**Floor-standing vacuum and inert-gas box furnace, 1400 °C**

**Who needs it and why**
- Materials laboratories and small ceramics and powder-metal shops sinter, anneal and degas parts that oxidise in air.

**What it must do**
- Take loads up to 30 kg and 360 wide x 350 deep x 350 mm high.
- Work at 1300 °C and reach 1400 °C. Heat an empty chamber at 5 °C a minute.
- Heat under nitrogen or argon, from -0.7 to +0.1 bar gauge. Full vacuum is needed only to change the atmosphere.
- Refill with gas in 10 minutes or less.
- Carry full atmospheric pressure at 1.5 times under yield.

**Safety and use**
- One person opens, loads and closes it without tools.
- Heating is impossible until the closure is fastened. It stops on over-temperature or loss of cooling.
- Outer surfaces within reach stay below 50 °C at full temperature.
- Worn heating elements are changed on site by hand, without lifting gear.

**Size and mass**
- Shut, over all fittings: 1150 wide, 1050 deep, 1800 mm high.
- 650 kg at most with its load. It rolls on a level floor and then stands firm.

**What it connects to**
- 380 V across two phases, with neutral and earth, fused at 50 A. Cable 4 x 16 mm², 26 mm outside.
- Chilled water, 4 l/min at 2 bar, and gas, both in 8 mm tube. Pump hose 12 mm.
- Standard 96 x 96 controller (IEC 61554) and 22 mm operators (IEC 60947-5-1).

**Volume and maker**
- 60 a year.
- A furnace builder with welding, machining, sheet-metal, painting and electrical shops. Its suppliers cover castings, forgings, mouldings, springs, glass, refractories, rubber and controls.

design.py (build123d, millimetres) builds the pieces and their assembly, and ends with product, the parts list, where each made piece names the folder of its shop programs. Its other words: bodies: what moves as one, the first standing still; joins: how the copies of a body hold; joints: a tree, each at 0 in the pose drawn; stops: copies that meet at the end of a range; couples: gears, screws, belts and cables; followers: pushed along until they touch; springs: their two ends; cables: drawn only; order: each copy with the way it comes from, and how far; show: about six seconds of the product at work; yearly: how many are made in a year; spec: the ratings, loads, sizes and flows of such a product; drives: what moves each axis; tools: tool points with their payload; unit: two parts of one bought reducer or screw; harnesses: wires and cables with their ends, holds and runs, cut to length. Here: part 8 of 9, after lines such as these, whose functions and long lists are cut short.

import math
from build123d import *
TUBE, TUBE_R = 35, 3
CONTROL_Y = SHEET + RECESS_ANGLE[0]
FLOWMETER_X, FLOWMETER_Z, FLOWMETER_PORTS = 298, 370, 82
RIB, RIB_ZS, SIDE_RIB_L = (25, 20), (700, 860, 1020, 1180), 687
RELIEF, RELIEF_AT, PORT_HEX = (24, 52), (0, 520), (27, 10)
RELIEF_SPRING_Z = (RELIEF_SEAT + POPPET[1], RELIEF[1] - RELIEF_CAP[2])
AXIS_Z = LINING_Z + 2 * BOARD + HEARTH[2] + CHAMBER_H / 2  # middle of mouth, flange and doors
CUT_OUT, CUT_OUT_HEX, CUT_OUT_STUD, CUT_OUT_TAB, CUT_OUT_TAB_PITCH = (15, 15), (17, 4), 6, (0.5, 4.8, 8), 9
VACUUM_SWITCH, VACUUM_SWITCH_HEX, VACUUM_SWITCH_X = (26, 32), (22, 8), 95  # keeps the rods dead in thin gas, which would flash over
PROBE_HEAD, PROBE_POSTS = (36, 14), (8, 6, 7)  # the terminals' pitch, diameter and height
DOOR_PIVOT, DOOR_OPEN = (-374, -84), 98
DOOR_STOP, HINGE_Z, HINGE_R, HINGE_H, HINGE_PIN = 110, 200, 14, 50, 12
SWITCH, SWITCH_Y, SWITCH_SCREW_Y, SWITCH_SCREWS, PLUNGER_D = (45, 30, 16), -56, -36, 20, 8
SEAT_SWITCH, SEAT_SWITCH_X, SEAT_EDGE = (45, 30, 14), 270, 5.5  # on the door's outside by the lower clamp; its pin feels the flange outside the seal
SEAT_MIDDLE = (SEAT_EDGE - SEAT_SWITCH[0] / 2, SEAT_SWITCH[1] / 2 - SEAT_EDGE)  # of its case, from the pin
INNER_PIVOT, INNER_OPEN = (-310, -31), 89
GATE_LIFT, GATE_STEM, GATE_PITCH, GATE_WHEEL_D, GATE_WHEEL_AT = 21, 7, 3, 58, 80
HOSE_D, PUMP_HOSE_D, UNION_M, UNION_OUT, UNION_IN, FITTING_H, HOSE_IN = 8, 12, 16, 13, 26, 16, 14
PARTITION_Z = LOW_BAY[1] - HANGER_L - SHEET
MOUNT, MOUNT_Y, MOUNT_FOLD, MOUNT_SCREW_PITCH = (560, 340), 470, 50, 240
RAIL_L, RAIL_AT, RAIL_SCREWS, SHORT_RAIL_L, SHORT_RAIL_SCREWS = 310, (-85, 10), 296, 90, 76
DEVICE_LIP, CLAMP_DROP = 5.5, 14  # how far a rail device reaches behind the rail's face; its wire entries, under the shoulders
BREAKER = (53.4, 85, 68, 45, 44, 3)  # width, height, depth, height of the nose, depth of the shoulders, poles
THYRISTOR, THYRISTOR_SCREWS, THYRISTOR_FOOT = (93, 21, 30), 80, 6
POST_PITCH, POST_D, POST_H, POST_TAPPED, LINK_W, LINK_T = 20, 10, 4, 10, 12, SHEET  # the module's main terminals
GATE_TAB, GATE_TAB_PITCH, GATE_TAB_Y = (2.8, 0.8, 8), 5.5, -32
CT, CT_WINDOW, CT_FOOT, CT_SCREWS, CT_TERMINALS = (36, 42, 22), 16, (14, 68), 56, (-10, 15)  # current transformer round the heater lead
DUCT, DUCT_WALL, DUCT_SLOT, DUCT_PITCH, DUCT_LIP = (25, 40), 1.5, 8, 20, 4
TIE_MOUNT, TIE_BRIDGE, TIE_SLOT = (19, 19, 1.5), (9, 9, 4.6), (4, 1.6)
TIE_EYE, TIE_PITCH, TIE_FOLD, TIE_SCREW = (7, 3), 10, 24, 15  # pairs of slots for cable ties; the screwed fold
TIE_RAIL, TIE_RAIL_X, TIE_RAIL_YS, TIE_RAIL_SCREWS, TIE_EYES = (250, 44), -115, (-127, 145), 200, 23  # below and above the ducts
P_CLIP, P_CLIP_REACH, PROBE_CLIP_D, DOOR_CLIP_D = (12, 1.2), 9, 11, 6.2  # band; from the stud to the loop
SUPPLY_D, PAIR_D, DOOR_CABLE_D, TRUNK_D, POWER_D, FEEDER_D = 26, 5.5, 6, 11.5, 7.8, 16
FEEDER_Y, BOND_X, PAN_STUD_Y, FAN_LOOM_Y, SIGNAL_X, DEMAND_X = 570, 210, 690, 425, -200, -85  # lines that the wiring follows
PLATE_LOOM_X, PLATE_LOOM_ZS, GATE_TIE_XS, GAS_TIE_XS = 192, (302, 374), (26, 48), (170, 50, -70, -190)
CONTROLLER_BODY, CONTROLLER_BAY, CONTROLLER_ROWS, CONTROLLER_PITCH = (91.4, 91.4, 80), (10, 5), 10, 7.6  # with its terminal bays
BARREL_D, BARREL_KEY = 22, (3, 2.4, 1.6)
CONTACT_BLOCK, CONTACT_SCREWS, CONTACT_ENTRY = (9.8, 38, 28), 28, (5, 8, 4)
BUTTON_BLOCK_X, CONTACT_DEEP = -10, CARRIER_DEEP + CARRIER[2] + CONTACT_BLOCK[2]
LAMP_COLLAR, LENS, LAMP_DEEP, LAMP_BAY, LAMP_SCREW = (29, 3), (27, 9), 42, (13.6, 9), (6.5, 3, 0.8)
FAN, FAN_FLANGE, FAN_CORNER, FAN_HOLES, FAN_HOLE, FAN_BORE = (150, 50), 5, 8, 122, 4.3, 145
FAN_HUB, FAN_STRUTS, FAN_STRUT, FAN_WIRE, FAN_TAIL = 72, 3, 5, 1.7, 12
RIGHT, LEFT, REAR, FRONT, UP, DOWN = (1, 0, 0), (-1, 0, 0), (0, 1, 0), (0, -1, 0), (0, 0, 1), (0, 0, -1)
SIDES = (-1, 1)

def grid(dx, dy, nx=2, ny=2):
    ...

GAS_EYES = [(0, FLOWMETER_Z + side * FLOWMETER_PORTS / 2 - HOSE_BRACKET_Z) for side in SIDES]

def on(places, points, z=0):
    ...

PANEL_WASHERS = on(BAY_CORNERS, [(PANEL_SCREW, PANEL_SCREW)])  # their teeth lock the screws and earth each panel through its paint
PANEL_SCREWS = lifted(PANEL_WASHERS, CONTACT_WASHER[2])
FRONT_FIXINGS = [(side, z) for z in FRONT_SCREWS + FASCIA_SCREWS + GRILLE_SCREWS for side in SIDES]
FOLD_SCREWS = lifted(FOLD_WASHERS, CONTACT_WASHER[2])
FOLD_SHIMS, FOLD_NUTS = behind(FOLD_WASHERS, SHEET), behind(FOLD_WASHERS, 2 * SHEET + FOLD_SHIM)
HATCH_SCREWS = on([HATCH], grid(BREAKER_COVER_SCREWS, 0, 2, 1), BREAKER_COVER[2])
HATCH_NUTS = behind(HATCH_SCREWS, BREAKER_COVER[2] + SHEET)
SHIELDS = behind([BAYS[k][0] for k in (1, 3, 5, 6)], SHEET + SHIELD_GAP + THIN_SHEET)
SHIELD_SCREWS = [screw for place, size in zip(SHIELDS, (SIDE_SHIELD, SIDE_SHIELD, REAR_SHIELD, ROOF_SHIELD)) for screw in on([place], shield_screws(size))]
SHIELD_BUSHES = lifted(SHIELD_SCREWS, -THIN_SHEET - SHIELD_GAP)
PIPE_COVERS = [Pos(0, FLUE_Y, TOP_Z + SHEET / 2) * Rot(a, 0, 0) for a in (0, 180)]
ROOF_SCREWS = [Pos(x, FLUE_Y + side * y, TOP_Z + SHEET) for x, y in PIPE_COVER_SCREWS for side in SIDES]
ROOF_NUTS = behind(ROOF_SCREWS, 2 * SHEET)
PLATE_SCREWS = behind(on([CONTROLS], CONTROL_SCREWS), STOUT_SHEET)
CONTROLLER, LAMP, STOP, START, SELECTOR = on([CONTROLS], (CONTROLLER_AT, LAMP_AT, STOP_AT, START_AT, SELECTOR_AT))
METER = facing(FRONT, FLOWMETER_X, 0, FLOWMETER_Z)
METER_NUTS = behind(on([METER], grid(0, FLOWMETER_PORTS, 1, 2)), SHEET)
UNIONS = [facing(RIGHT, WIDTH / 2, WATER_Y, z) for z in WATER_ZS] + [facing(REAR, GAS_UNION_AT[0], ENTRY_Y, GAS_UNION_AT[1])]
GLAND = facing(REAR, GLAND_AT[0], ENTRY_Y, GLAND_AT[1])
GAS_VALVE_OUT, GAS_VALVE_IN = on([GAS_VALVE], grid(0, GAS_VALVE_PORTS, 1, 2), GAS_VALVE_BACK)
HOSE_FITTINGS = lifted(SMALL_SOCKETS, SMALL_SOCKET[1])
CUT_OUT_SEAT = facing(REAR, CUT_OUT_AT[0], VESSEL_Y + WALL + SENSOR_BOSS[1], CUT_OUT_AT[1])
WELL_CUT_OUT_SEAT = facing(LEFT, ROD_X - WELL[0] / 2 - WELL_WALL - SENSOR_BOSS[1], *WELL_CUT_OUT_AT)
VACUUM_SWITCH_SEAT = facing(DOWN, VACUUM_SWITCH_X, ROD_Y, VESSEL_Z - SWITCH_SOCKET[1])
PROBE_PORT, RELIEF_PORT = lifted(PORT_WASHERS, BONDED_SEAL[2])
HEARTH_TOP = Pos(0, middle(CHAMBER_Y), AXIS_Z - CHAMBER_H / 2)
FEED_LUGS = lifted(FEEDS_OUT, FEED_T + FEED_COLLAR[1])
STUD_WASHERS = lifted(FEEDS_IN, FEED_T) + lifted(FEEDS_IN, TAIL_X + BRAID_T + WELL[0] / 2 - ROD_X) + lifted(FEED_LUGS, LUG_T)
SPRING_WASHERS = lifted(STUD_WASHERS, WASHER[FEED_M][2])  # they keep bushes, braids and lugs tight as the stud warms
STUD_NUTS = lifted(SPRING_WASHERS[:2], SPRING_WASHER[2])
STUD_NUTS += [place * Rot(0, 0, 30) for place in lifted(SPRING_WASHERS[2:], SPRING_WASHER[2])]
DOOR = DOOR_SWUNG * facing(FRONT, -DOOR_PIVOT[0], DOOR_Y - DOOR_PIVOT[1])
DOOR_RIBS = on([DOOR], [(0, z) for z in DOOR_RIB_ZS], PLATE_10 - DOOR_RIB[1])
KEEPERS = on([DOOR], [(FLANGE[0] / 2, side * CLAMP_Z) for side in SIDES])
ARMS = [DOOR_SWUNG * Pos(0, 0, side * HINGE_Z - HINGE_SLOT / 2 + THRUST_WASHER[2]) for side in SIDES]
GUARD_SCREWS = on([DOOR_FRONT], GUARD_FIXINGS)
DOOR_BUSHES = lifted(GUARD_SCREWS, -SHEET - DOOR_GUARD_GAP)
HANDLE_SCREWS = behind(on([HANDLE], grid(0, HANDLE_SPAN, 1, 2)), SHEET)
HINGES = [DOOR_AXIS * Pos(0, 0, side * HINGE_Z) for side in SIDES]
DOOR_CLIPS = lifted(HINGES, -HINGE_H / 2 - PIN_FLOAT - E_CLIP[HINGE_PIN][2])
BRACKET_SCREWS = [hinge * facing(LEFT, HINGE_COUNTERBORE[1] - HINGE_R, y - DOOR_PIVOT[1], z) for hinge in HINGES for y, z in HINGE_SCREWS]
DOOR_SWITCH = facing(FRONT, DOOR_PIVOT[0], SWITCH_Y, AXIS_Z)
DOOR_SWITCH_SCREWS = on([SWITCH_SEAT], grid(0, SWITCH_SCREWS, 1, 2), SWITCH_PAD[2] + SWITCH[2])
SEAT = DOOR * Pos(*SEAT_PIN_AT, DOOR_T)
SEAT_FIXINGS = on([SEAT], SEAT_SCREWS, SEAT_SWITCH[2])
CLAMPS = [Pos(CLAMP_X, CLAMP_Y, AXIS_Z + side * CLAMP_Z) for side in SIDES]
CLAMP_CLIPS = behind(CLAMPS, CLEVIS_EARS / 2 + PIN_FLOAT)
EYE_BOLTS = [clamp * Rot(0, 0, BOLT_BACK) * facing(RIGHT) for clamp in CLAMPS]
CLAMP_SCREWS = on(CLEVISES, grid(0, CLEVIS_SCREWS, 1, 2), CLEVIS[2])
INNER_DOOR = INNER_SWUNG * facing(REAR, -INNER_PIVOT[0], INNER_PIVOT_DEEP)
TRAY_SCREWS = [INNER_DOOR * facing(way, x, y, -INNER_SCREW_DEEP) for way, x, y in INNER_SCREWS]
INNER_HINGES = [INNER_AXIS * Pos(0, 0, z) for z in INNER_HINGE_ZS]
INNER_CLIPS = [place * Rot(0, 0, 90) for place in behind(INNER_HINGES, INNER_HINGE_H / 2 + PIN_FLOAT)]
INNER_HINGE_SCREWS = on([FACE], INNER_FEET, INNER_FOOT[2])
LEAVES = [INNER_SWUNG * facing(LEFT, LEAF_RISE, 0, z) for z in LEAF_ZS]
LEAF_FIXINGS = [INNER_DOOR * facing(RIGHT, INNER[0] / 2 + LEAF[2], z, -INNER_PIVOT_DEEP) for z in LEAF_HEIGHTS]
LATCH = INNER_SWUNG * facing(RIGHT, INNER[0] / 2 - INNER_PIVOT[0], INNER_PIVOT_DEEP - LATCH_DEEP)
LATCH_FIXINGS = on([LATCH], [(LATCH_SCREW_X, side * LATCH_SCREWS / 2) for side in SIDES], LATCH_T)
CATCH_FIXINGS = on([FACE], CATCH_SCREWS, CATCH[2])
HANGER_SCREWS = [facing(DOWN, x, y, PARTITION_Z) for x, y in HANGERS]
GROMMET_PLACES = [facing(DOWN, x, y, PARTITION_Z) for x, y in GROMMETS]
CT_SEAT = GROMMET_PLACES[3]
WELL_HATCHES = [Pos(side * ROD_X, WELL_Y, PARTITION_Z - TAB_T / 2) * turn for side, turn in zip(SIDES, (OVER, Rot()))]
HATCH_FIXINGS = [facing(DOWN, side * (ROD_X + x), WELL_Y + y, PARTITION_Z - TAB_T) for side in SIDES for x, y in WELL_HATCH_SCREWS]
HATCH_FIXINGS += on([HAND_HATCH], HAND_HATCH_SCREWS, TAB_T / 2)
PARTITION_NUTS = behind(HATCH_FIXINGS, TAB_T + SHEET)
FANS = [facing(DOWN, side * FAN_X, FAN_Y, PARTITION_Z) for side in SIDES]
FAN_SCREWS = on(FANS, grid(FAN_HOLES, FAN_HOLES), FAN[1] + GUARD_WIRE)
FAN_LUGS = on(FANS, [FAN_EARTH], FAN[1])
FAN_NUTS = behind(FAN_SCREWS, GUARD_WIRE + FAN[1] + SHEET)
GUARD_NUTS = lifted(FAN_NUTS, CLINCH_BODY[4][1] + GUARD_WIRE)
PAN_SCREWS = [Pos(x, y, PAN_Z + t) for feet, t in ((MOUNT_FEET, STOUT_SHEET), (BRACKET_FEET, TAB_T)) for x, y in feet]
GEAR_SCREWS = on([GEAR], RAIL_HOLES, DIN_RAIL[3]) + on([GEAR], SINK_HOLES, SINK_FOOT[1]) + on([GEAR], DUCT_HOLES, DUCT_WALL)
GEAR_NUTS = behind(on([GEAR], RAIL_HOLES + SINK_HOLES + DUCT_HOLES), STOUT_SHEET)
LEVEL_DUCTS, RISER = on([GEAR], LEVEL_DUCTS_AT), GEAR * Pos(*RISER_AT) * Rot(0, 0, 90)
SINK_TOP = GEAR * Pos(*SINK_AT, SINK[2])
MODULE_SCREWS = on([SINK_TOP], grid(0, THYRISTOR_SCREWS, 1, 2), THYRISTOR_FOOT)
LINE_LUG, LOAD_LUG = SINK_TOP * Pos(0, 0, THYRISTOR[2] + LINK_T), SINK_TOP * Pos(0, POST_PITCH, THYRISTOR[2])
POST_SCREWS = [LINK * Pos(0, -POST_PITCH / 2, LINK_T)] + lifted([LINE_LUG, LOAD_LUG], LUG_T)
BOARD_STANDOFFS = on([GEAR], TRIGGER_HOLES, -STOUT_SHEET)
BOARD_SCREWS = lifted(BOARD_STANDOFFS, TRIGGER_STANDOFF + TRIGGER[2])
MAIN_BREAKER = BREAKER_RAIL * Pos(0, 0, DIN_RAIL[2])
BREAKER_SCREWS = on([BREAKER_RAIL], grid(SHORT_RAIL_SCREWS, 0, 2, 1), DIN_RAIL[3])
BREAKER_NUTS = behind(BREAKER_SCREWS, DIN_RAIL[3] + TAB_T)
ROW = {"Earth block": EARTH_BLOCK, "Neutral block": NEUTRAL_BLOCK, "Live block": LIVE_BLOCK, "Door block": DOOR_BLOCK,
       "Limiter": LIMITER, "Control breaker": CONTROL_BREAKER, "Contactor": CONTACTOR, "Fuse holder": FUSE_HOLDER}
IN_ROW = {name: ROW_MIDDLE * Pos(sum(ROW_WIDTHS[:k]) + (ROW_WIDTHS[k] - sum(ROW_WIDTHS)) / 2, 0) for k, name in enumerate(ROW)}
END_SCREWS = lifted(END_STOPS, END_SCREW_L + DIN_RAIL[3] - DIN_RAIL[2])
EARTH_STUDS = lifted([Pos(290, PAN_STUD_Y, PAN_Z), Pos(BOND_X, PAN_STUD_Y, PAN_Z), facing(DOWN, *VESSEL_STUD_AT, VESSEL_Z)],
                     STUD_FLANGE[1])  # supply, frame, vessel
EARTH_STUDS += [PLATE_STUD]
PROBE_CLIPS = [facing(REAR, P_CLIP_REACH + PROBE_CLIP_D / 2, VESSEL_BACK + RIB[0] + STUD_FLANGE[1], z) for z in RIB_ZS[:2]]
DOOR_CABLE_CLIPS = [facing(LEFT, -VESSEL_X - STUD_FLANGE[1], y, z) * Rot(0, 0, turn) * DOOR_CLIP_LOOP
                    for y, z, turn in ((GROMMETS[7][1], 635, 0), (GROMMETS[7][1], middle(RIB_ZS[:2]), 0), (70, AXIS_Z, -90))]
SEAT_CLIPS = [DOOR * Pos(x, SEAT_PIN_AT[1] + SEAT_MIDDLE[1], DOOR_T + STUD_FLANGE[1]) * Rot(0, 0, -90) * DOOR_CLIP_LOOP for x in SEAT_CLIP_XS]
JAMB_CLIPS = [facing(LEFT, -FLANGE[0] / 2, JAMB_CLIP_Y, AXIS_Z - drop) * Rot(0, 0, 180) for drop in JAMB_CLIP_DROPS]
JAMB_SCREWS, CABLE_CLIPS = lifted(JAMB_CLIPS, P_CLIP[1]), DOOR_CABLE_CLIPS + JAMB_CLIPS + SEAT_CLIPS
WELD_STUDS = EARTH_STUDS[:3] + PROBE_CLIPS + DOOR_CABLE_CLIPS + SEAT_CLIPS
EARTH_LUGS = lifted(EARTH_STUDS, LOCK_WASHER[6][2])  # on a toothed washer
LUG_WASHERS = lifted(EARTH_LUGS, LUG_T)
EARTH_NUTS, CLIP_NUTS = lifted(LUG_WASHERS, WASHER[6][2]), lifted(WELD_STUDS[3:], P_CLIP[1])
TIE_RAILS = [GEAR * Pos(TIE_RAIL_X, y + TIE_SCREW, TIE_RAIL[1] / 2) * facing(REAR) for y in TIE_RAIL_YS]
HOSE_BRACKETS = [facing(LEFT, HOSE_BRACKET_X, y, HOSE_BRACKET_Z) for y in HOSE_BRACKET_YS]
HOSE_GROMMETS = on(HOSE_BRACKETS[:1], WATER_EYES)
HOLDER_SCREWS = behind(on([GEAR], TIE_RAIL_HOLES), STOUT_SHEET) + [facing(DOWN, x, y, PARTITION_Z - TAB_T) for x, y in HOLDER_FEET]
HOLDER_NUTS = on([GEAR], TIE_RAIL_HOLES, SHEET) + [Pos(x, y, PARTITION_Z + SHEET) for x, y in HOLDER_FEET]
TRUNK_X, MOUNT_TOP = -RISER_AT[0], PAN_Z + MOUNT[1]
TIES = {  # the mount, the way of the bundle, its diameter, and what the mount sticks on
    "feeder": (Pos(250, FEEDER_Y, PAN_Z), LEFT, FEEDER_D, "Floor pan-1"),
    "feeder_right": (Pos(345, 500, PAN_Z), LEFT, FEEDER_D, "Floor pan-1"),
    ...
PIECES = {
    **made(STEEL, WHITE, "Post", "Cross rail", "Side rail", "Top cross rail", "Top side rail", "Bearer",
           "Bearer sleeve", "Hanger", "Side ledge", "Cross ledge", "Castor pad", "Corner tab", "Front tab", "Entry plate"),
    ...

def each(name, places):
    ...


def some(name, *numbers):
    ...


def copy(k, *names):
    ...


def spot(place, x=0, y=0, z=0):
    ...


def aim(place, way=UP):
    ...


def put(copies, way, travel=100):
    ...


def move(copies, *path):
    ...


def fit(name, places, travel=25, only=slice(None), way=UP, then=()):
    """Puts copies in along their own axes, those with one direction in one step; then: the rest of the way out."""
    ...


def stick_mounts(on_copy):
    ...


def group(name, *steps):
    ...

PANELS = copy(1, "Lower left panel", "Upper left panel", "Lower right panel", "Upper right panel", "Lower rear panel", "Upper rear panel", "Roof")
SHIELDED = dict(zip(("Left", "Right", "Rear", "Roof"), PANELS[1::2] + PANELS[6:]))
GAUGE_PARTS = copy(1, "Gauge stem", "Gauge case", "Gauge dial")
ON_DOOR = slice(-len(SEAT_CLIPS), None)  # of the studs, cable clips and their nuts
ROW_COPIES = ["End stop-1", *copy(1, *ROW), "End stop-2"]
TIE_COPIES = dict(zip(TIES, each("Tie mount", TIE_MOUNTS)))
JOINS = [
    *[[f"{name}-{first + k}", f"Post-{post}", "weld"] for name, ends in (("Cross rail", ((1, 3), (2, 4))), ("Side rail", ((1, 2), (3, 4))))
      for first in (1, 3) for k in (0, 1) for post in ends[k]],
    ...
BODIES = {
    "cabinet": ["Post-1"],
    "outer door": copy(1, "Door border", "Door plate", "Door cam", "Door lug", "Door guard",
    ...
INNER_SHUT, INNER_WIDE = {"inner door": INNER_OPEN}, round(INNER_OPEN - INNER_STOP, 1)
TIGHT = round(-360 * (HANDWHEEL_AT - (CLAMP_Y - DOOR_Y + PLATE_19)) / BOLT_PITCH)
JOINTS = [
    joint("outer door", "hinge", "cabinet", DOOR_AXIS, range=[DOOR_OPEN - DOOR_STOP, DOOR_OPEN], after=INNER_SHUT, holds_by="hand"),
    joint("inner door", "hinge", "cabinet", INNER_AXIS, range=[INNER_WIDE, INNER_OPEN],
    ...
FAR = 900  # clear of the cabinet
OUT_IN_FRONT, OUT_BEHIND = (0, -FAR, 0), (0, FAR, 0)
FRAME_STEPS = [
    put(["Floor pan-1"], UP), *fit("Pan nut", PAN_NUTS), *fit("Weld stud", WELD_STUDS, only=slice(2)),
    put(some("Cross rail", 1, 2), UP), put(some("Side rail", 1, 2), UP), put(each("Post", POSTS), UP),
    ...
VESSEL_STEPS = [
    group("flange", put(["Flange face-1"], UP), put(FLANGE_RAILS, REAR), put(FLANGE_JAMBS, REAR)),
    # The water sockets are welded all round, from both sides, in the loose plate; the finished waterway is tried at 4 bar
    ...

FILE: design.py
BAY_STEPS = [
    group("partition",
          put(["Partition-1"], UP), *fit("Fan nut", FAN_NUTS), *fit("Hatch nut", PARTITION_NUTS),
          *fit("Holder nut", HOLDER_NUTS, only=slice(4, None)), *stick_mounts("Partition-1"),
          *[put(copy(k, "Fan frame", "Fan rotor", "Fan leads"), DOWN) for k in (1, 2)], put(some("Fan guard", 1, 2), DOWN), *fit("Fan screw", FAN_SCREWS, 70),
          put(some("Fan guard", 3, 4), UP), *fit("Guard nut", GUARD_NUTS),
          put(each("Hose bracket", HOSE_BRACKETS), DOWN), *fit("Grommet", GROMMET_PLACES), put(["Current transformer-1"], DOWN),
          *fit("Holder screw", HOLDER_SCREWS, only=slice(4, None)), *fit("Hose grommet", HOSE_GROMMETS)),
    move(["@partition"], (0, 0, -50), OUT_IN_FRONT), *fit("Hanger screw", HANGER_SCREWS),
    *[group(f"tie rail {k}", put([f"Tie rail-{k}"], UP), *fit("Holder nut", HOLDER_NUTS, 10, slice(2 * k - 2, 2 * k), then=[(0, 0, -50)])) for k in (1, 2)],
    group("switchgear",
          put(["Mounting plate-1"], UP), *fit("Mounting nut", GEAR_NUTS),
          put(each("Board standoff", BOARD_STANDOFFS), FRONT), put(each("Level duct", LEVEL_DUCTS), REAR),
          put(["Long rail-1"], REAR),
          *[put([device] + ["Control toggle-1"] * (device == "Control breaker-1"), RIGHT, RAIL_L + 2 * DUCT[0]) for device in ROW_COPIES[::-1]],
          *fit("End stop screw", END_SCREWS, 40, slice(2)),
          put(copy(1, "Heat sink", "Trigger board", "Riser duct"), REAR), *fit("Mounting screw", GEAR_SCREWS), *fit("Board screw", BOARD_SCREWS),
          put(["Thyristor-1"], REAR), *fit("Thyristor screw", MODULE_SCREWS),
          put(["Thyristor link-1"], REAR), *stick_mounts("Mounting plate-1"), *stick_mounts("Heat sink-1"),
          put(["@tie rail 1"], REAR), put(["@tie rail 2"], REAR), *fit("Holder screw", HOLDER_SCREWS, only=slice(4))),
    move(["@switchgear"], (0, 0, TUBE), (0, FAR, 0)),
    group("isolator",
          put(["Breaker bracket-1"], UP), *fit("Rail nut", BREAKER_NUTS), put(["Short rail-1"], RIGHT), *fit("Rail screw", BREAKER_SCREWS),
          put(copy(1, "Breaker", "Breaker toggle"), FRONT), put(["End stop-3"], FRONT),
          put(["End stop-4"], REAR), *fit("End stop screw", END_SCREWS, 40, slice(2, 4)), *stick_mounts("Breaker bracket-1")),
    move(["@isolator"], (0, 0, TUBE), (FAR, 0, 0)), *fit("Pan screw", PAN_SCREWS, 50, then=[OUT_IN_FRONT]),
    put(copy(3, "Union", "Union collar"), REAR), put(copy(1, "Gland body", "Gland seal", "Gland dome nut"), REAR),
    put(["Union nut-3", "Gland locknut-1"], FRONT, 40),
    move(copy(1, "Gas valve body", "Gas valve ball"), (35, 0, 0), (0, 0, -100), (-FAR, 0, 0)), put(["Gas valve nut-1"], LEFT), put(["Gas valve knob-1"], LEFT),
]
FRONT_STEPS = [
    group("controls",
          put(["Control plate-1"], UP), put(["Earth stud-1"], FRONT), *stick_mounts("Control plate-1"),
          put(copy(1, "Controller case", "Controller digits", "Controller terminals"), FRONT), put(["Controller clamp-1"], REAR),
          put(copy(1, "Lamp body", "Lamp lens", "Lamp terminals"), FRONT), put(copy(1, "Stop barrel", "Stop button"), FRONT),
          put(copy(1, "Start barrel", "Start button"), FRONT), put(copy(1, "Selector head", "Selector handle"), FRONT),
          put(copy(1, "Lamp nut", "Stop nut", "Start nut", "Selector nut"), REAR), put(copy(1, "Stop blocks", "Start blocks", "Selector contacts"), REAR)),
    group("front",
          put(["Front panel-1"], UP), put(some("Recess rail", 1, 2), REAR), put(some("Recess stile", 1, 2), REAR), *fit("Fold nut", FOLD_NUTS, only=slice(4)),
          put(copy(1, "Flowmeter body", "Flowmeter cap", "Flowmeter float", "Flowmeter knob"), FRONT), *fit("Flowmeter nut", METER_NUTS, 30),
          put(["@controls"], REAR), *fit("Control plate screw", PLATE_SCREWS), *stick_mounts("Front panel-1")),
    group("fascia", put(["Fascia-1"], UP), *fit("Fold nut", FOLD_NUTS, only=slice(4, 8)), put(["Small grommet-1"], FRONT), put(["Fascia tape-1"], REAR)),
    group("grille", put(["Grille-1"], UP), *fit("Fold nut", FOLD_NUTS, only=slice(8, 12))),
    put(["@front"], FRONT, 200), put(["@fascia"], FRONT, 200), put(["@grille"], FRONT, 200),
    *[move(each(name, FRONT_FIXINGS)[k::2], (0, 25, 0), (side * 100, 0, 0)) for name in ("Fold shim", "Fold washer") for k, side in enumerate(SIDES)],
    *fit("Fold screw", FOLD_SCREWS),
]
DOOR_STEPS = [
    put(["Door seal-1"], FRONT), put(each("Inner hinge", INNER_HINGES) + ["Catch-1"], FRONT),
    *fit("Inner hinge screw", INNER_HINGE_SCREWS), *fit("Catch screw", CATCH_FIXINGS),
    put(each("Hinge bracket", HINGES) + ["Switch pad-1"], LEFT), *fit("Bracket screw", BRACKET_SCREWS, 50),
    put(copy(1, "Door switch", "Door switch plunger"), LEFT), *fit("Switch screw", DOOR_SWITCH_SCREWS, 50),
    group("inner door",
          put(["Inner tray-1"], UP), put(["Hinge stile-1"], aim(INNER_DOOR, RIGHT)), put(["Latch stile-1"], aim(INNER_DOOR, LEFT)),
          put(["Plug-1"], aim(INNER_DOOR, DOWN)), put(["Inner back-1"], aim(INNER_DOOR, DOWN)),
          *fit("Tray screw", TRAY_SCREWS), put(each("Inner leaf", LEAVES), aim(INNER_DOOR, RIGHT)), *fit("Leaf screw", LEAF_FIXINGS),
          put(copy(1, "Latch base", "Latch lever", "Latch loop"), aim(LATCH)), *fit("Latch screw", LATCH_FIXINGS)),
    put(["@inner door"], FRONT), *fit("Inner pin", INNER_HINGES, 30, then=[(200, 0, 0), OUT_IN_FRONT]), *fit("Inner pin clip", INNER_CLIPS, 10, way=LEFT),
    group("door guard", put(["Door guard-1"], UP), put(["Door handle-1"], aim(DOOR)), *fit("Handle screw", HANDLE_SCREWS)),
    group("outer door",
          put(["Door plate-1"], UP), put(["Door border-1"], aim(DOOR, DOWN)),
          put(each("Door rib", DOOR_RIBS), aim(DOOR, DOWN)), put(each("Keeper", KEEPERS), aim(DOOR, RIGHT)),
          put(each("Door arm", ARMS) + copy(1, "Door cam", "Door lug"), aim(DOOR)), *fit("Door bush", DOOR_BUSHES), *fit("Weld stud", WELD_STUDS, only=ON_DOOR),
          put(["Gauge socket-1"], UP), put(["Gauge washer-1"], UP), put(GAUGE_PARTS + ["Gauge pointer-1"], UP),
          put(copy(1, "Seat switch", "Seat switch plunger"), aim(DOOR)), *fit("Seat switch screw", SEAT_FIXINGS)),
    put(each("Thrust washer", HINGES), FRONT), put(["@outer door"], FRONT), put(each("Door pin", HINGES), UP, 60), *fit("Door pin clip", DOOR_CLIPS, way=LEFT),
    put(["@door guard"], aim(DOOR)), *fit("Door guard screw", GUARD_SCREWS),
    put(each("Clevis", CLAMPS), RIGHT), *fit("Clevis screw", CLAMP_SCREWS), put(each("Eye bolt", CLAMPS), RIGHT), put(each("Clamp pin", CLAMPS), UP, 40),
    *fit("Clamp pin clip", CLAMP_CLIPS, way=LEFT), *fit("Handwheel", EYE_BOLTS),
]
EARTHING = [fit(name, places, 100, slice(2)) + fit(name, places, only=slice(2, 3)) + fit(name, places, 100, slice(3, 4))
            for name, places in (("Earth washer", EARTH_STUDS), ("Lug washer", LUG_WASHERS), ("Earth nut", EARTH_NUTS))]
WIRING_STEPS = [
    *EARTHING[0], *fit("Probe cable clip", PROBE_CLIPS), *fit("Door cable clip", CABLE_CLIPS),
    *fit("Clip nut", CLIP_NUTS), *fit("Clip screw", JAMB_SCREWS), *EARTHING[1], *EARTHING[2],
    *fit("Terminal screw", POST_SCREWS), put(each("Level cover", LEVEL_DUCTS), REAR), put(["Riser cover-1"], REAR),
    *fit("Fan earth screw", FAN_LUGS),
    # Leads and hoses are joined to the vessel through the partition's three openings, which are closed last
    *[step for name, places in (("Stud washer", STUD_WASHERS), ("Conical washer", SPRING_WASHERS), ("Stud nut", STUD_NUTS))
      for step in fit(name, places, 25, slice(4, 6), then=[(0, 0, -68), OUT_BEHIND])],
    *[move([hatch], (0, 0, -8), OUT_BEHIND) for hatch in each("Well hatch", WELL_HATCHES)], *fit("Hatch screw", HATCH_FIXINGS, 12, slice(-2), then=[OUT_BEHIND]),
    move(["Hand hatch-1"], (0, 0, -57), (-150, 0, 0), (0, 80, 0), (0, 0, -100), (-FAR, 0, 0)),
    *fit("Hatch screw", HATCH_FIXINGS, 30, slice(-2, None), then=[(0, -30, 0), (-FAR, 0, 0)]),
]
SKIN_STEPS = [
    group("water panel",
          put([PANELS[2]], UP), *fit("Cover nut", HATCH_NUTS), *[put(copy(k, "Union", "Union collar"), RIGHT) for k in (1, 2)], put(some("Union nut", 1, 2), LEFT),
          put(["Breaker cover-1"], RIGHT), *fit("Cover screw", HATCH_SCREWS)),
    *[group(f"{name.lower()} skin", put([panel], UP), *fit("Pipe cover nut", ROOF_NUTS if name == "Roof" else []),
            put(each("Shield bush", SHIELD_BUSHES)[4 * k:4 * k + 4], aim(place)), put([f"{name} shield-1"], aim(place)),
            *fit("Shield screw", SHIELD_SCREWS, only=slice(4 * k, 4 * k + 4))) for k, ((name, panel), place) in enumerate(zip(SHIELDED.items(), SHIELDS))],
    put([PANELS[0]], LEFT), put(["@left skin"], LEFT), put(["@water panel"], RIGHT),
    put(["@right skin"], RIGHT), put([PANELS[4]], REAR), put(["@rear skin"], REAR),
    put(copy(1, "Gate valve body", "Gate valve gate", "Gate valve stem", "Gate valve wheel"), UP),
    put(["@roof skin"], UP, 200), *fit("Panel washer", PANEL_WASHERS), *fit("Panel screw", PANEL_SCREWS),
    *fit("Pipe cover", PIPE_COVERS, 60, way=REAR, then=[(0, 0, 150)]), *fit("Pipe cover screw", ROOF_SCREWS),
    put(copy(1, "Ball valve body", "Ball valve lever", "Ball valve sleeve"), RIGHT), put(copy(1, "Pump fitting", "Pump collar"), RIGHT),
]

# ---------------------------------------------------------------- wiring and hoses


def end(on_copy, by, place, out=UP, row=None, **more):
    return {"on": on_copy, "by": by, "at": spot(place), "out": aim(place, out), **({"row": aim(place, row)} if row else {}), **more}


def clamps(device, side, *poles):
    """Ferrules in those upper (1) or lower (-1) clamps of a rail device."""
    place, (wide, tall, _, _, shoulder, count) = (IN_ROW[device], ROW[device]) if device in ROW else (MAIN_BREAKER, BREAKER)
    entries, xs = place * Pos(0, side * tall / 2, shoulder - CLAMP_DROP), [grid(wide / count, 0, count, 1)[k - 1][0] for k in poles]
    return end(f"{device}-1", "ferrule", entries * Pos(sum(xs) / len(xs), 0), (0, side, 0), pins={str(k): spot(entries, x) for k, x in zip(poles, xs)})


def earth_lug(k, out):
    return {**end(["Weld stud-1", "Weld stud-2", "Weld stud-3", "Earth stud-1"][k], "ring M6", EARTH_LUGS[k], row=UP), "out": list(out)}


def controller_end(side, row):
    """Two neighbouring terminals of the controller's left or right column, so many rows above its middle."""
    at = CONTROLLER * Pos(side * (CONTROLLER_BODY[0] / 2 - 1), row * CONTROLLER_PITCH, CONTROLLER_BAY[1] / 2 - CONTROLLER_BODY[2])
    return end("Controller terminals-1", "ferrule", at, (side, 0, 0), FRONT, pitch=CONTROLLER_PITCH)


def contact_ends(name, on_copy, place, x):
    entries = on([place], [(x, side * CONTACT_BLOCK[1] / 2) for side in SIDES], 1.5 * CONTACT_ENTRY[2] - CONTACT_DEEP)
    return {f"{name}_{level}": end(on_copy, "ferrule", entry, (0, side, 0)) for entry, side, level in zip(entries, SIDES, ("low", "up"))}


def rail_tie(k, x, d):
    """Holds an upright wire of that diameter on the lower (1) or upper (2) tie rail."""
    return {"tie": f"Tie rail-{k}", "at": spot(TIE_RAILS[k - 1], x + TIE_RAIL_X, (TIE_RAIL[1] + d) / 2, -TIE_SCREW), "along": list(UP)}


TIE_HOLDS = {
    **{name: {"tie": TIE_COPIES[name], "at": spot(place, z=TIE_BRIDGE[2] + d / 2), "along": list(way)} for name, (place, way, d, _) in TIES.items()},
    "neutral_rail": rail_tie(1, 60, POWER_D), "bond_rail": rail_tie(1, BOND_X, POWER_D), "vessel_rail": rail_tie(2, BOND_X, POWER_D),
    "limiter_rail": rail_tie(2, 100, PAIR_D), "return_rail": rail_tie(2, 40, POWER_D),
    **{f"{name}{k}": {"tie": f"Hose bracket-{k}", "at": spot(place, *eye, HOSE_D / 2), "along": list(FRONT)}
       for k, place in enumerate(HOSE_BRACKETS, 1) for name, eye in zip(("gas_in", "gas_out"), GAS_EYES)},
}


def ties(*names):
    return {name: TIE_HOLDS[name] for name in names}


def clips(name, places, d, first=1):
    return {f"clip{k}": {"by": f"{name}-{k}", "at": spot(place, P_CLIP_REACH + d / 2, 0, P_CLIP[1] + d / 2), "along": aim(place, REAR)}
            for k, place in enumerate(places, first)}


def breakout(at, along):
    return {"at": list(at), "along": list(along)}


def run(*via, **more):
    return {"via": [list(stop) if isinstance(stop, tuple) else stop for stop in via], **more}


def harness(name, ends, holds, runs, wires=(), cables=(), after="Door cable clip-1"):
    return {"name": name, "after": after, "ends": ends, "holds": holds,
            "runs": runs, "wires": [list(wire) for wire in wires], "cables": list(cables)}


def cable(kind, start, finish, *cores, **more):
    return {"kind": kind, "from": start, "to": finish, **({"cores": [list(core) for core in cores]} if cores else {}), **more}


def line(name, start, finish, via, **carried):
    """A harness of one run, held by the ties that it names."""
    return harness(name, {"a": start, "b": finish}, ties(*[stop for stop in via if isinstance(stop, str)]), [run("a", *via, "b")], **carried)


def single(name, net, size, amps, start, finish, *via):
    pins = [f"{key}.{min(at.get('pins', ['1']))}" for key, at in (("a", start), ("b", finish))]
    return line(name, start, finish, via, wires=[(net, *pins, size, amps)])


def hose(name, kind, start, finish, *via):
    return line(name, start, finish, via, cables=[cable(f"{kind} hose 8x6", "a", "b", d=HOSE_D)])


HEAT_A, CONTROL_A, FAN_A, TAP_LEAD = 42, 0.7, 0.23, 14
POWER, HOT_POWER, BOND = "16 mm2 black", "16 mm2 silicone black", "16 mm2 green-yellow"
LIVE, HOT_LIVE, NEUTRAL, SMALL_BOND, FAN_LEAD = "1 mm2 red", "1 mm2 silicone red", "1 mm2 blue", "1.5 mm2 green-yellow", "AWG20 black"
CONTROL_ENDS = {
    "earth_up": clamps("Earth block", 1, 2, 3), "neutral_up": clamps("Neutral block", 1, 1, 2, 3, 4), "live_up": clamps("Live block", 1, 1, 2, 4, 5),
    "door_up": clamps("Door block", 1, 1, 2, 3), "breaker_up": clamps("Control breaker", 1, 1, 2), "coil_up": clamps("Contactor", 1, 1, 2),
    "earth_low": clamps("Earth block", -1, 3), "neutral_low": clamps("Neutral block", -1, 1, 2, 3, 4), "live_low": clamps("Live block", -1, 1, 2, 3, 4, 5),
    "door_low": clamps("Door block", -1, 2, 3), "limiter": clamps("Limiter", -1, 1, 2, 3, 4), "coil_low": clamps("Contactor", -1, 1, 2),
    "board": {"board": "Trigger board-1", "ref": "J1"}, "trip": {"board": "Trigger board-1", "ref": "J6"},
    **contact_ends("stop", "Stop blocks-1", STOP, BUTTON_BLOCK_X), **contact_ends("start", "Start blocks-1", START, BUTTON_BLOCK_X),
    **contact_ends("selector", "Selector contacts-1", SELECTOR, 0),
    "lamp": end("Lamp terminals-1", "ferrule", LAMP * Pos(0, 0, 5 - LAMP_DEEP), DOWN, RIGHT, pitch=BARREL_D / 2 + 1),
    "controller": controller_end(1, 4), "plate_earth": earth_lug(3, RIGHT),
    **{f"fan{k}": end(f"Fan leads-{k}", "lead", place * Pos(0, -FAN[0] / 2 - FAN_TAIL, FAN_WIRE / 2), FRONT, RIGHT, pitch=FAN_WIRE)
       for k, place in enumerate(FANS, 1)},
    **{f"fan{k}_earth": end(f"Fan frame-{k}", "ring M4", place, FRONT, UP) for k, place in enumerate(FAN_LUGS, 1)},
    "door": end("Door switch-1", "screw", DOOR_SWITCH * Pos(0, 0, -SWITCH[0]), DOWN, REAR, pitch=2.5),
    **{name: end(switch, "spade 4.8", seat * Pos(0, 0, size[1] + 1), UP, RIGHT, pitch=CUT_OUT_TAB_PITCH)
       for name, switch, seat, size in (("cut_out", "Flange cut-out-1", CUT_OUT_SEAT, CUT_OUT), ("well", "Well cut-out-1", WELL_CUT_OUT_SEAT, CUT_OUT),
                                        ("vacuum", "Vacuum switch-1", VACUUM_SWITCH_SEAT, VACUUM_SWITCH))},
}
LED_BY = {"lamp": [spot(LAMP, 0, -20, -LAMP_DEEP - 11)]}


def comb(lead, y, z, branches, last, duct_copy=None, **led_as):
    """Holds and runs of a loom that comes by the lead, goes leftward at y and z, drops a branch of the given length to each end, and goes on to the last."""
    holds, runs, ducted = {}, [], {"in": duct_copy} if duct_copy else {}
    for name, length in branches.items():
        (x, _, z_end), led = CONTROL_ENDS[name]["at"], LED_BY.get(name, [])
        if duct_copy:  # out through the nearest slot
            x = DUCT_PITCH * round(x / DUCT_PITCH)
            led = [(x, y, z + math.copysign(DUCT[0] / 2, z_end - z))]
        tap = f"{name}_tap"
        if holds:
            before = list(holds)[-1]
            runs.append(run(before, holds[before]["at"][0] - x - TAP_LEAD, tap, **ducted))
        else:
            runs.append(run(*lead, tap, **led_as))
        holds[tap] = breakout((x + TAP_LEAD, y, z), LEFT)
        runs.append(run(tap, length, *led, name))
    return holds, runs + [run(tap, *last)]


def through(k):
    return [spot(GROMMET_PLACES[k], z=z) for z in (15, -15)]


def fitting(on_copy, place, stop, out):
    """A hose pushed in to its stop."""
    return end(on_copy, "fitting", place * Pos(0, 0, stop), out)


DUCT_Y, PLATE_LOOM_Y, LOOM_Z = MOUNT_Y + DUCT[1] / 2 + 3, CONTROL_Y + 10, PARTITION_Z - 11
LOW_DUCT_Z, HIGH_DUCT_Z = (spot(place)[2] for place in LEVEL_DUCTS)
COMBS = [
    comb(("head", 51), DUCT_Y, HIGH_DUCT_Z, {"earth_up": 85, "neutral_up": 85, "live_up": 85, "door_up": 84, "breaker_up": 70},
         (125, (20, DUCT_Y, HIGH_DUCT_Z - DUCT[0] / 2), "coil_up"), "Level duct-2"),
    comb(("head", 265, (TRUNK_X, DUCT_Y, LOW_DUCT_Z)), DUCT_Y, LOW_DUCT_Z,
         {"earth_low": 85, "neutral_low": 85, "live_low": 85, "door_low": 85, "limiter": 70, "coil_low": 85},
         (105, "board_tie", 49, "board"), "Level duct-1", dressed=True),
    comb(("plate_tap", 30), PLATE_LOOM_Y, PLATE_LOOM_ZS[1],
         {"selector_up": 46, "lamp": 80, "start_up": 46, "stop_up": 46}, (75, "plate_middle", 110, "controller")),
    comb(("plate_tap", 95), PLATE_LOOM_Y, PLATE_LOOM_ZS[0], {"selector_low": 46, "start_low": 46, "stop_low": 46}, (35, "plate_earth")),
    comb(("trunk_rear", 180, (190, 420, 445), "fans", 25.1), FAN_LOOM_Y, LOOM_Z, {"fan2": 70, "fan2_earth": 90}, (62, "fans_middle")),
    comb(("fans_middle", 48), FAN_LOOM_Y, LOOM_Z, {"fan1": 70, "fan1_earth": 90},
         (78, "door_top", 107, "door_corner", 150, "door_tie1", 142, "door_tie2", 325, (-360, 150, 445), *through(7),
          "clip1", 160, (-394, 100, RIB_ZS[0]), "clip2", 175, (-394, 112, RIB_ZS[1]), "clip3", 82, "door")),
]
FEED_LUG_ENDS = [{**end(f"Feed stud-{k}", "ring M8", place, row=UP), "out": list(FRONT)} for k, place in enumerate(FEED_LUGS, 1)]
VESSEL_FITTINGS = [fitting(f"Hose fitting-{k}", place, FITTING_H - HOSE_IN, UP) for k, place in enumerate(HOSE_FITTINGS, 1)]
UNION_FITTINGS = [fitting(f"Union-{k}", place, HOSE_IN - UNION_IN, DOWN) for k, place in enumerate(UNIONS, 1)]
METER_FITTINGS = [fitting("Flowmeter body-1", place, HOSE_IN - UNION_IN, DOWN) for place in on([METER], grid(0, FLOWMETER_PORTS, 1, 2))]
VALVE_FITTINGS = [fitting("Gas valve body-1", place, HOSE_IN, DOWN) for place in (GAS_VALVE_IN, GAS_VALVE_OUT)]
PAIR, COMPENSATING = "2x0.5 screened cable", "2x0.5 screened silicone cable, compensating for type S"

HARNESSES = [
    harness("Supply",
            {"mains": {"by": "open", "at": spot(GLAND, z=80), "out": list(FRONT)}, "strip": {"by": "strip", "at": spot(GLAND, z=-97), "along": list(FRONT)},
             "breaker": clamps("Breaker", 1, 1, 2, 3), "earth": earth_lug(0, RIGHT)},
            {"gland": {"by": "Gland seal-1", "at": spot(GLAND, z=20), "along": list(FRONT)}, **ties("supply_earth")},
            [run("mains", 60, "gland", 117, "strip"), run("strip", 145, (385, 595, 355), "breaker", cover="sleeve"),
             run("strip", 195, (340, 612, 350), (342, 638, 300), "supply_earth", 185, (352, 675, 120), "earth")],
            [("L1", "strip.1", "breaker.1", "16 mm2 brown", HEAT_A), ("L2", "strip.2", "breaker.2", POWER, HEAT_A),
             ("N", "strip.3", "breaker.3", "16 mm2 blue", CONTROL_A), ("PE", "strip.4", "earth.1", BOND)],
            [cable("4x16 rubber cable", "mains", "strip", ("L1", "1", "1", "brown", HEAT_A), ("L2", "2", "2", "black", HEAT_A),
                   ("N", "3", "3", "blue", CONTROL_A), ("PE", "4", "4", "green-yellow"), d=SUPPLY_D)]),
    harness("Feeder",
            {"breaker": clamps("Breaker", -1, 1, 2, 3), "contactor": clamps("Contactor", -1, 4, 5),
             "control": clamps("Control breaker", -1, 2), "neutral": clamps("Control breaker", -1, 1)},
            {**ties("feeder_right", "feeder", "feeder_left", "neutral_rail"), "tap": breakout((90, FEEDER_Y, 96), LEFT)},
            [run("breaker", 165, (388, 550, 135), "feeder_right", 130, "feeder", 132, "feeder_left", 31, "tap", 165, "contactor", cover="ties"),
             run("tap", 79, "neutral_rail", 93, "neutral"), run("contactor", 120, (15, 530, 168), "control")],
            [("L1A", "breaker.1", "contactor.5", POWER, HEAT_A), ("L2A", "breaker.2", "contactor.4", POWER, HEAT_A),
             ("L1A", "contactor.5", "control.2", POWER, CONTROL_A), ("NA", "breaker.3", "neutral.1", "16 mm2 blue", CONTROL_A)]),
    single("Fuse lead", "L1B", POWER, HEAT_A, clamps("Contactor", 1, 5), clamps("Fuse holder", 1, 1), 96, (-16, 544, 347), (-36, 507, 345)),

    single("Thyristor lead", "K1", POWER, HEAT_A, clamps("Fuse holder", -1, 1),
           end("Thyristor link-1", "ring M5", LINE_LUG, LEFT, UP), 260, (-60, 532, 180), (-100, 560, 290)),
    single("Heater lead", "K2", HOT_POWER, HEAT_A, end("Thyristor-1", "ring M5", LOAD_LUG, REAR, UP), FEED_LUG_ENDS[0],
           400, spot(CT_SEAT, z=2 * CT[2]), *through(3), (-120, 470, 528)),
    single("Heater return", "L2B", HOT_POWER, HEAT_A, clamps("Contactor", 1, 4), FEED_LUG_ENDS[1], 98, "return_rail", 270, *through(4), (120, 470, 528)),
    single("Frame bond", "PE", BOND, 0, earth_lug(1, FRONT), clamps("Earth block", -1, 1), 66, "bond", 115, (BOND_X, 550, 108), "bond_rail", 115),
    single("Vessel bond", "PE", "16 mm2 silicone green-yellow", 0, clamps("Earth block", 1, 1), earth_lug(2, REAR),
           120, "vessel_rail", 405, (130, 590, 430), *through(5)),
    harness("Control", CONTROL_ENDS,
            {"head": breakout((TRUNK_X, DUCT_Y, HIGH_DUCT_Z + 20), DOWN), "plate_tap": breakout((PLATE_LOOM_X, PLATE_LOOM_Y + 2, 390), DOWN),
             "vessel_tap": breakout((235, 18, 468), LEFT), "switches_tap": breakout(spot(GROMMET_PLACES[8], z=-24), UP),
             **ties("board_tie", "trunk_rear", "trunk1", "trunk2", "trunk3", "trunk_front", "plate", "plate_middle", "fans", "fans_middle"),
             **ties("door_top", "door_corner", "door_tie1", "door_tie2"), **clips("Door cable clip", DOOR_CABLE_CLIPS, DOOR_CLIP_D),
             **{name: hold for holds, _ in COMBS for name, hold in holds.items()}},
            [run("head", 72, "trunk_rear", 145, "trunk1", 142, "trunk2", 142, "trunk3", 125, "trunk_front", 47, "vessel_tap",
                 67, "plate", 36, "plate_tap", cover="spiral"),
             run("vessel_tap", 210, (150, 35, 460), (128, 70, 445), through(8)[0], "switches_tap", cover="sleeve"),
             run("switches_tap", 110, "cut_out"), run("switches_tap", 105, "well"), run("switches_tap", 65, "vacuum"), run("board_tie", 110, (-85, 497, 190), "trip"),
             *[stretch for _, runs in COMBS for stretch in runs]],
            [("LC", "breaker_up.2", "live_low.4", LIVE, CONTROL_A), ("N", "breaker_up.1", "neutral_low.4", NEUTRAL, CONTROL_A),
             ("LC", "live_low.5", "selector_up.1", LIVE, CONTROL_A), ("LS", "selector_low.1", "live_up.1", LIVE, CONTROL_A),
             ("LS", "live_up.2", "controller.1", LIVE, 0.03), ("N", "neutral_up.2", "controller.2", NEUTRAL, 0.03),
             *[wire for k in (1, 2) for wire in (("LC", f"live_up.{k + 3}", f"fan{k}.1", FAN_LEAD, FAN_A),
                                                 ("N", f"neutral_up.{k + 2}", f"fan{k}.2", FAN_LEAD, FAN_A),
                                                 ("PE", f"earth_up.{k + 1}", f"fan{k}_earth.1", SMALL_BOND))],
             ("LS", "live_low.1", "limiter.1", LIVE, 0.02), ("N", "neutral_low.1", "limiter.2", NEUTRAL, 0.02),
             ("LS", "live_low.2", "board.1", LIVE, 0.02), ("N", "neutral_low.2", "board.2", NEUTRAL, 0.02), ("PE", "earth_low.3", "plate_earth.1", SMALL_BOND),
             *[(*wire, LIVE, 0.1) for wire in (("LS>CHAIN", "live_low.3", "trip.1"), ("SOUND", "trip.2", "door_low.2"), ("SHUT", "door_low.3", "limiter.3"),
                                               ("READY", "stop_low.1", "start_low.1"), ("READY", "start_low.1", "coil_low.2"),
                                               ("COIL", "start_up.1", "coil_up.2"), ("COIL", "lamp.1", "coil_up.1"), ("COIL", "start_up.1", "lamp.1"))],
             *[(*wire, HOT_LIVE, 0.1) for wire in (("COOL", "limiter.4", "cut_out.1"), ("WATER", "cut_out.2", "well.1"),
                                                   ("AIR", "well.2", "vacuum.1"), ("SAFE", "vacuum.2", "stop_up.1"))],
             ("N", "neutral_low.3", "coil_low.1", NEUTRAL, 0.1), ("N", "neutral_up.1", "lamp.2", NEUTRAL, 0.02)],
            [cable("3x0.75 silicone cable", "door_up", "door", ("PE", "1", "1", "green-yellow"),
                   ("LS", "2", "2", "brown", 0.1), ("SHUT", "3", "3", "black", 0.1), d=DOOR_CABLE_D)]),
    harness("Seat switch",
            {"hinge": end("Door switch-1", "screw", DOOR_SWITCH * Pos(0, -SWITCH[1] / 2, PLUNGER_D - SWITCH[0]), FRONT, RIGHT, pitch=2.5),
             "seat": end("Seat switch-1", "screw", SEAT * Pos(SEAT_EDGE - SEAT_SWITCH[0], SEAT_MIDDLE[1], SEAT_SWITCH[2] / 2), LEFT, REAR, pitch=2.5)},
            clips("Door cable clip", JAMB_CLIPS + SEAT_CLIPS, DOOR_CLIP_D, len(DOOR_CABLE_CLIPS) + 1),
            [run("hinge", 100, "clip4", 195, (-394, -16, AXIS_Z - HINGE_Z), "clip5", 195, (-385, -70, 590), "clip6",
                 152, "clip7", 152, "clip8", 152, "clip9", 61, "seat")],
            cables=[cable("3x0.75 silicone cable", "hinge", "seat", ("PE", "1", "1", "green-yellow"),
                          ("SWUNG", "2", "2", "brown", 0.1), ("SHUT", "3", "3", "black", 0.1), d=DOOR_CABLE_D)], after="Door cable clip-9"),
    harness("Signals",
            {**{f"element{k}": end("Thermocouple head-1", "ferrule",
                                   PROBE_PORT * Pos(side * PROBE_POSTS[0], -PROBE_POSTS[1] / 2, PORT_HEX[1] + PROBE_HEAD[1] + 4),
                                   FRONT, RIGHT, pitch=PROBE_POSTS[0])
                for k, side in enumerate(SIDES, 1)},
             "limiter": clamps("Limiter", 1, 1, 2), "input": controller_end(-1, -3),
             "output": controller_end(-1, 0), "board": {"board": "Trigger board-1", "ref": "J2"}, "sense": {"board": "Trigger board-1", "ref": "J5"},
             "transformer": end("Current transformer-1", "ferrule", CT_SEAT * Pos(*CT_TERMINALS, CT[2]), UP, RIGHT, pitch=5)},
            {"probe_tap": breakout((0, 714, 915), (0, -0.3, -1)), "limiter_tap": breakout((0, 625, 435), FRONT),
             "demand_tap": breakout((DEMAND_X, 410, 405), DOWN), "controller_tap": breakout((SIGNAL_X - 10, 70, 295), (0, 1, 1)),
             **ties("probe", "limiter_rail", "demand", "demand_top", "signal1", "signal2", "signal3", "signal4", "signal5", "signal_front"),
             **clips("Probe cable clip", PROBE_CLIPS, PROBE_CLIP_D)},
            [run("limiter_tap", 315, *through(6), "clip1", 165, "clip2", 57, "probe_tap", 61, "element1"),
             run("probe_tap", 61, "element2"), run("limiter_tap", 175, "limiter_rail", 90, "limiter"),
             run("limiter_tap", 115, "probe", 175, (-30, 455, 445), "demand_tap", 110, "signal1", 142, "signal2", 135, "signal3", 154, "signal4", 154, "signal5",
                 190, "signal_front", 106, "controller_tap", 88, "input"), run("controller_tap", 110, "output"),
             run("board", 125, "demand", 82, "demand_top", 160, (DEMAND_X, 445, 445), "demand_tap"),
             run("sense", 112, "demand"), run("demand_top", 84, "transformer")],
            cables=[cable(COMPENSATING, "element1", "input", ("TC1+", "1", "1", "orange", 0.001), ("TC1-", "2", "2", "white"), d=PAIR_D),
                    cable(COMPENSATING, "element2", "limiter", ("TC2+", "1", "1", "orange", 0.001), ("TC2-", "2", "2", "white"), d=PAIR_D),
                    cable(PAIR, "output", "board", ("DEMAND", "1", "1", "brown", 0.02), ("GND", "2", "2", "white", 0.02)),
                    cable(PAIR, "transformer", "sense", ("CT1", "1", "1", "brown", 0.05), ("CT2", "2", "2", "white", 0.05))]),
    *[harness(f"Gate {k}",
              {"board": {"board": "Trigger board-1", "ref": f"J{k + 2}"},
               "tabs": end("Thyristor-1", "spade 2.8", SINK_TOP * Pos(side * GATE_TAB_PITCH, GATE_TAB_Y, THYRISTOR[2] - POST_H + 1),
                           UP, RIGHT, pitch=GATE_TAB_PITCH)},
              ties(f"gate{k}"), [run("board", *rise, f"gate{k}", *loop, "tabs", cover="twisted")],
              [(net, f"board.{pin}", f"tabs.{pin}", f"0.75 mm2 600 V {'white' if net[0] == 'G' else 'red'}", 0.2) for pin, net in enumerate(nets, 1)])
      for k, side, nets, rise, loop in ((1, -1, ("K1", "G1"), (130, (-250, 520, 200)), (130, (-190, 590, 310))),
                                        (2, 1, ("G2", "K2"), (150, (-255, 522, 180)), (120, (-205, 595, 285))))],
    # The water hoses are pushed into their unions last, as the side panel goes on
    hose("Water in", "PTFE", UNION_FITTINGS[0], VESSEL_FITTINGS[0], 760, spot(HOSE_GROMMETS[0]), (80, 165, 290), *through(0)),
    hose("Water out", "PTFE", UNION_FITTINGS[1], VESSEL_FITTINGS[1], 660, spot(HOSE_GROMMETS[1]), (90, 165, 370), *through(1)),
    hose("Gas in", "PU", UNION_FITTINGS[2], METER_FITTINGS[0], 286, "gas", 205, "gas_in2", 145, "gas_in1", 115),
    hose("Gas to the valve", "PTFE", METER_FITTINGS[1], VALVE_FITTINGS[0],
         115, "gas_out1", 145, "gas_out2", 275, "metered1", 122, "metered2", 122, "metered3", 122, "metered4", 220),
    hose("Gas to the vessel", "PTFE", VALVE_FITTINGS[1], VESSEL_FITTINGS[2], 220, "admitted1", 360, (-90, 445, 383), (-15, 395, 405), *through(2)),
]

product = {
    "name": "Laboratory vacuum box furnace, 1400 C",
    "yearly": 60,
    "pieces": PIECES,
    "bodies": BODIES,
    "joins": JOINS,
    "joints": JOINTS,
    "stops": [
        {"joint": "outer door", "at": DOOR_OPEN - DOOR_STOP, "between": ["Door arm-1", "Hinge bracket-1"]},
        {"joint": "inner door", "at": INNER_OPEN, "between": ["Plug-1", "Mouth jamb-2"]},
        {"joint": "inner door", "at": INNER_WIDE, "between": copy(1, "Hinge stile", "Flange face")},
        *[{"joint": f"handwheel {k}", "at": TIGHT, "between": copy(k, "Handwheel", "Keeper")} for k in (1, 2)],
    ],
    "couples": [{"follows": "exhaust gate", "drive": "exhaust wheel", "ratio": GATE_PITCH / 360,
                 "between": copy(1, "Gate valve gate", "Gate valve stem"), "unit": True}],
    "springs": [{"copy": "Relief spring-1", "from": ["relief", spot(RELIEF_PORT, z=RELIEF_SPRING_Z[0])],
                 "to": ["cabinet", spot(RELIEF_PORT, z=RELIEF_SPRING_Z[1])]}],
    "followers": [{"joint": "door switch", "between": copy(1, "Door switch plunger", "Door cam"), "toward": 1},
                  {"joint": "seat switch", "between": copy(1, "Seat switch plunger", "Flange face"), "toward": -1}],
    "drives": [{"joint": f"fan {k}", "by": copy(k, "Fan frame", "Fan rotor"), "rated": 0.04, "peak": 0.06, "speed": 15600, "brake": False} for k in (1, 2)],
    "tools": [{"on": "Hearth-1", "at": spot(HEARTH_TOP), "payload_kg": 30}],
    # Supply: 380 V 42 A across L1 and L2, with N and PE, by a 4 x 16 mm2 cable through the rear gland to the side breaker (C50).
    # Heating, 380 V 42 A, 16 mm2: breaker L1, contactor, fuse, thyristor pair, left feed stud, ten rods in series, right feed stud, contactor, breaker L2.
    # A current transformer on the heater lead lets the trigger board hold the rectified mean to 27 A: 41 A and 12 kW in the new 7 ohm string,
    # 43 A with the mains 10% high and the rods 5% low. With no trimming it gives 12 kW until the rods have 1.7 times that resistance,
    # and the 5.6 kW that hold 1400 C until 3.7 times. Over a mean of 33 A (a shorted thyristor) the board's relay drops the contactor in about a second.
    # Control, 220 V 0.7 A: 16 mm2 from the second box of the contactor's L1 clamp and from the side breaker's N to the control breaker (C6),
    # 1 mm2 from there. It feeds both fans, which so run on with the selector off, and through the selector the controller, limiter and trigger board.
    # Contactor coil, 1 mm2: overcurrent relay, door switch at the hinge, seat switch at the clamps, limiter contact, flange cut-out, well cut-out,
    # vacuum switch and stop button in series, then the start button, bridged by the holding contact; the lamp lies across the coil.
    # The rods heat under gas or partial vacuum, down to -0.8 bar; full vacuum is for changing the atmosphere.
    # Signals, screened pairs: one thermocouple element to the controller, one to the limiter; 4 to 20 mA from the controller to the
    # trigger board, and the current transformer to it. Two twisted gate pairs.
    # Earth: the supply's own stud on the frame; from a second stud to the earth block, and from there to vessel, control plate, fans and door switch.
    # The panels are earthed by the serrated washers of their screws, lid and well covers by their bare seats.
    "cables": [],
    "harnesses": HARNESSES,
    "order": FRAME_STEPS + VESSEL_STEPS + BAY_STEPS + FRONT_STEPS + DOOR_STEPS + WIRING_STEPS + SKIN_STEPS,
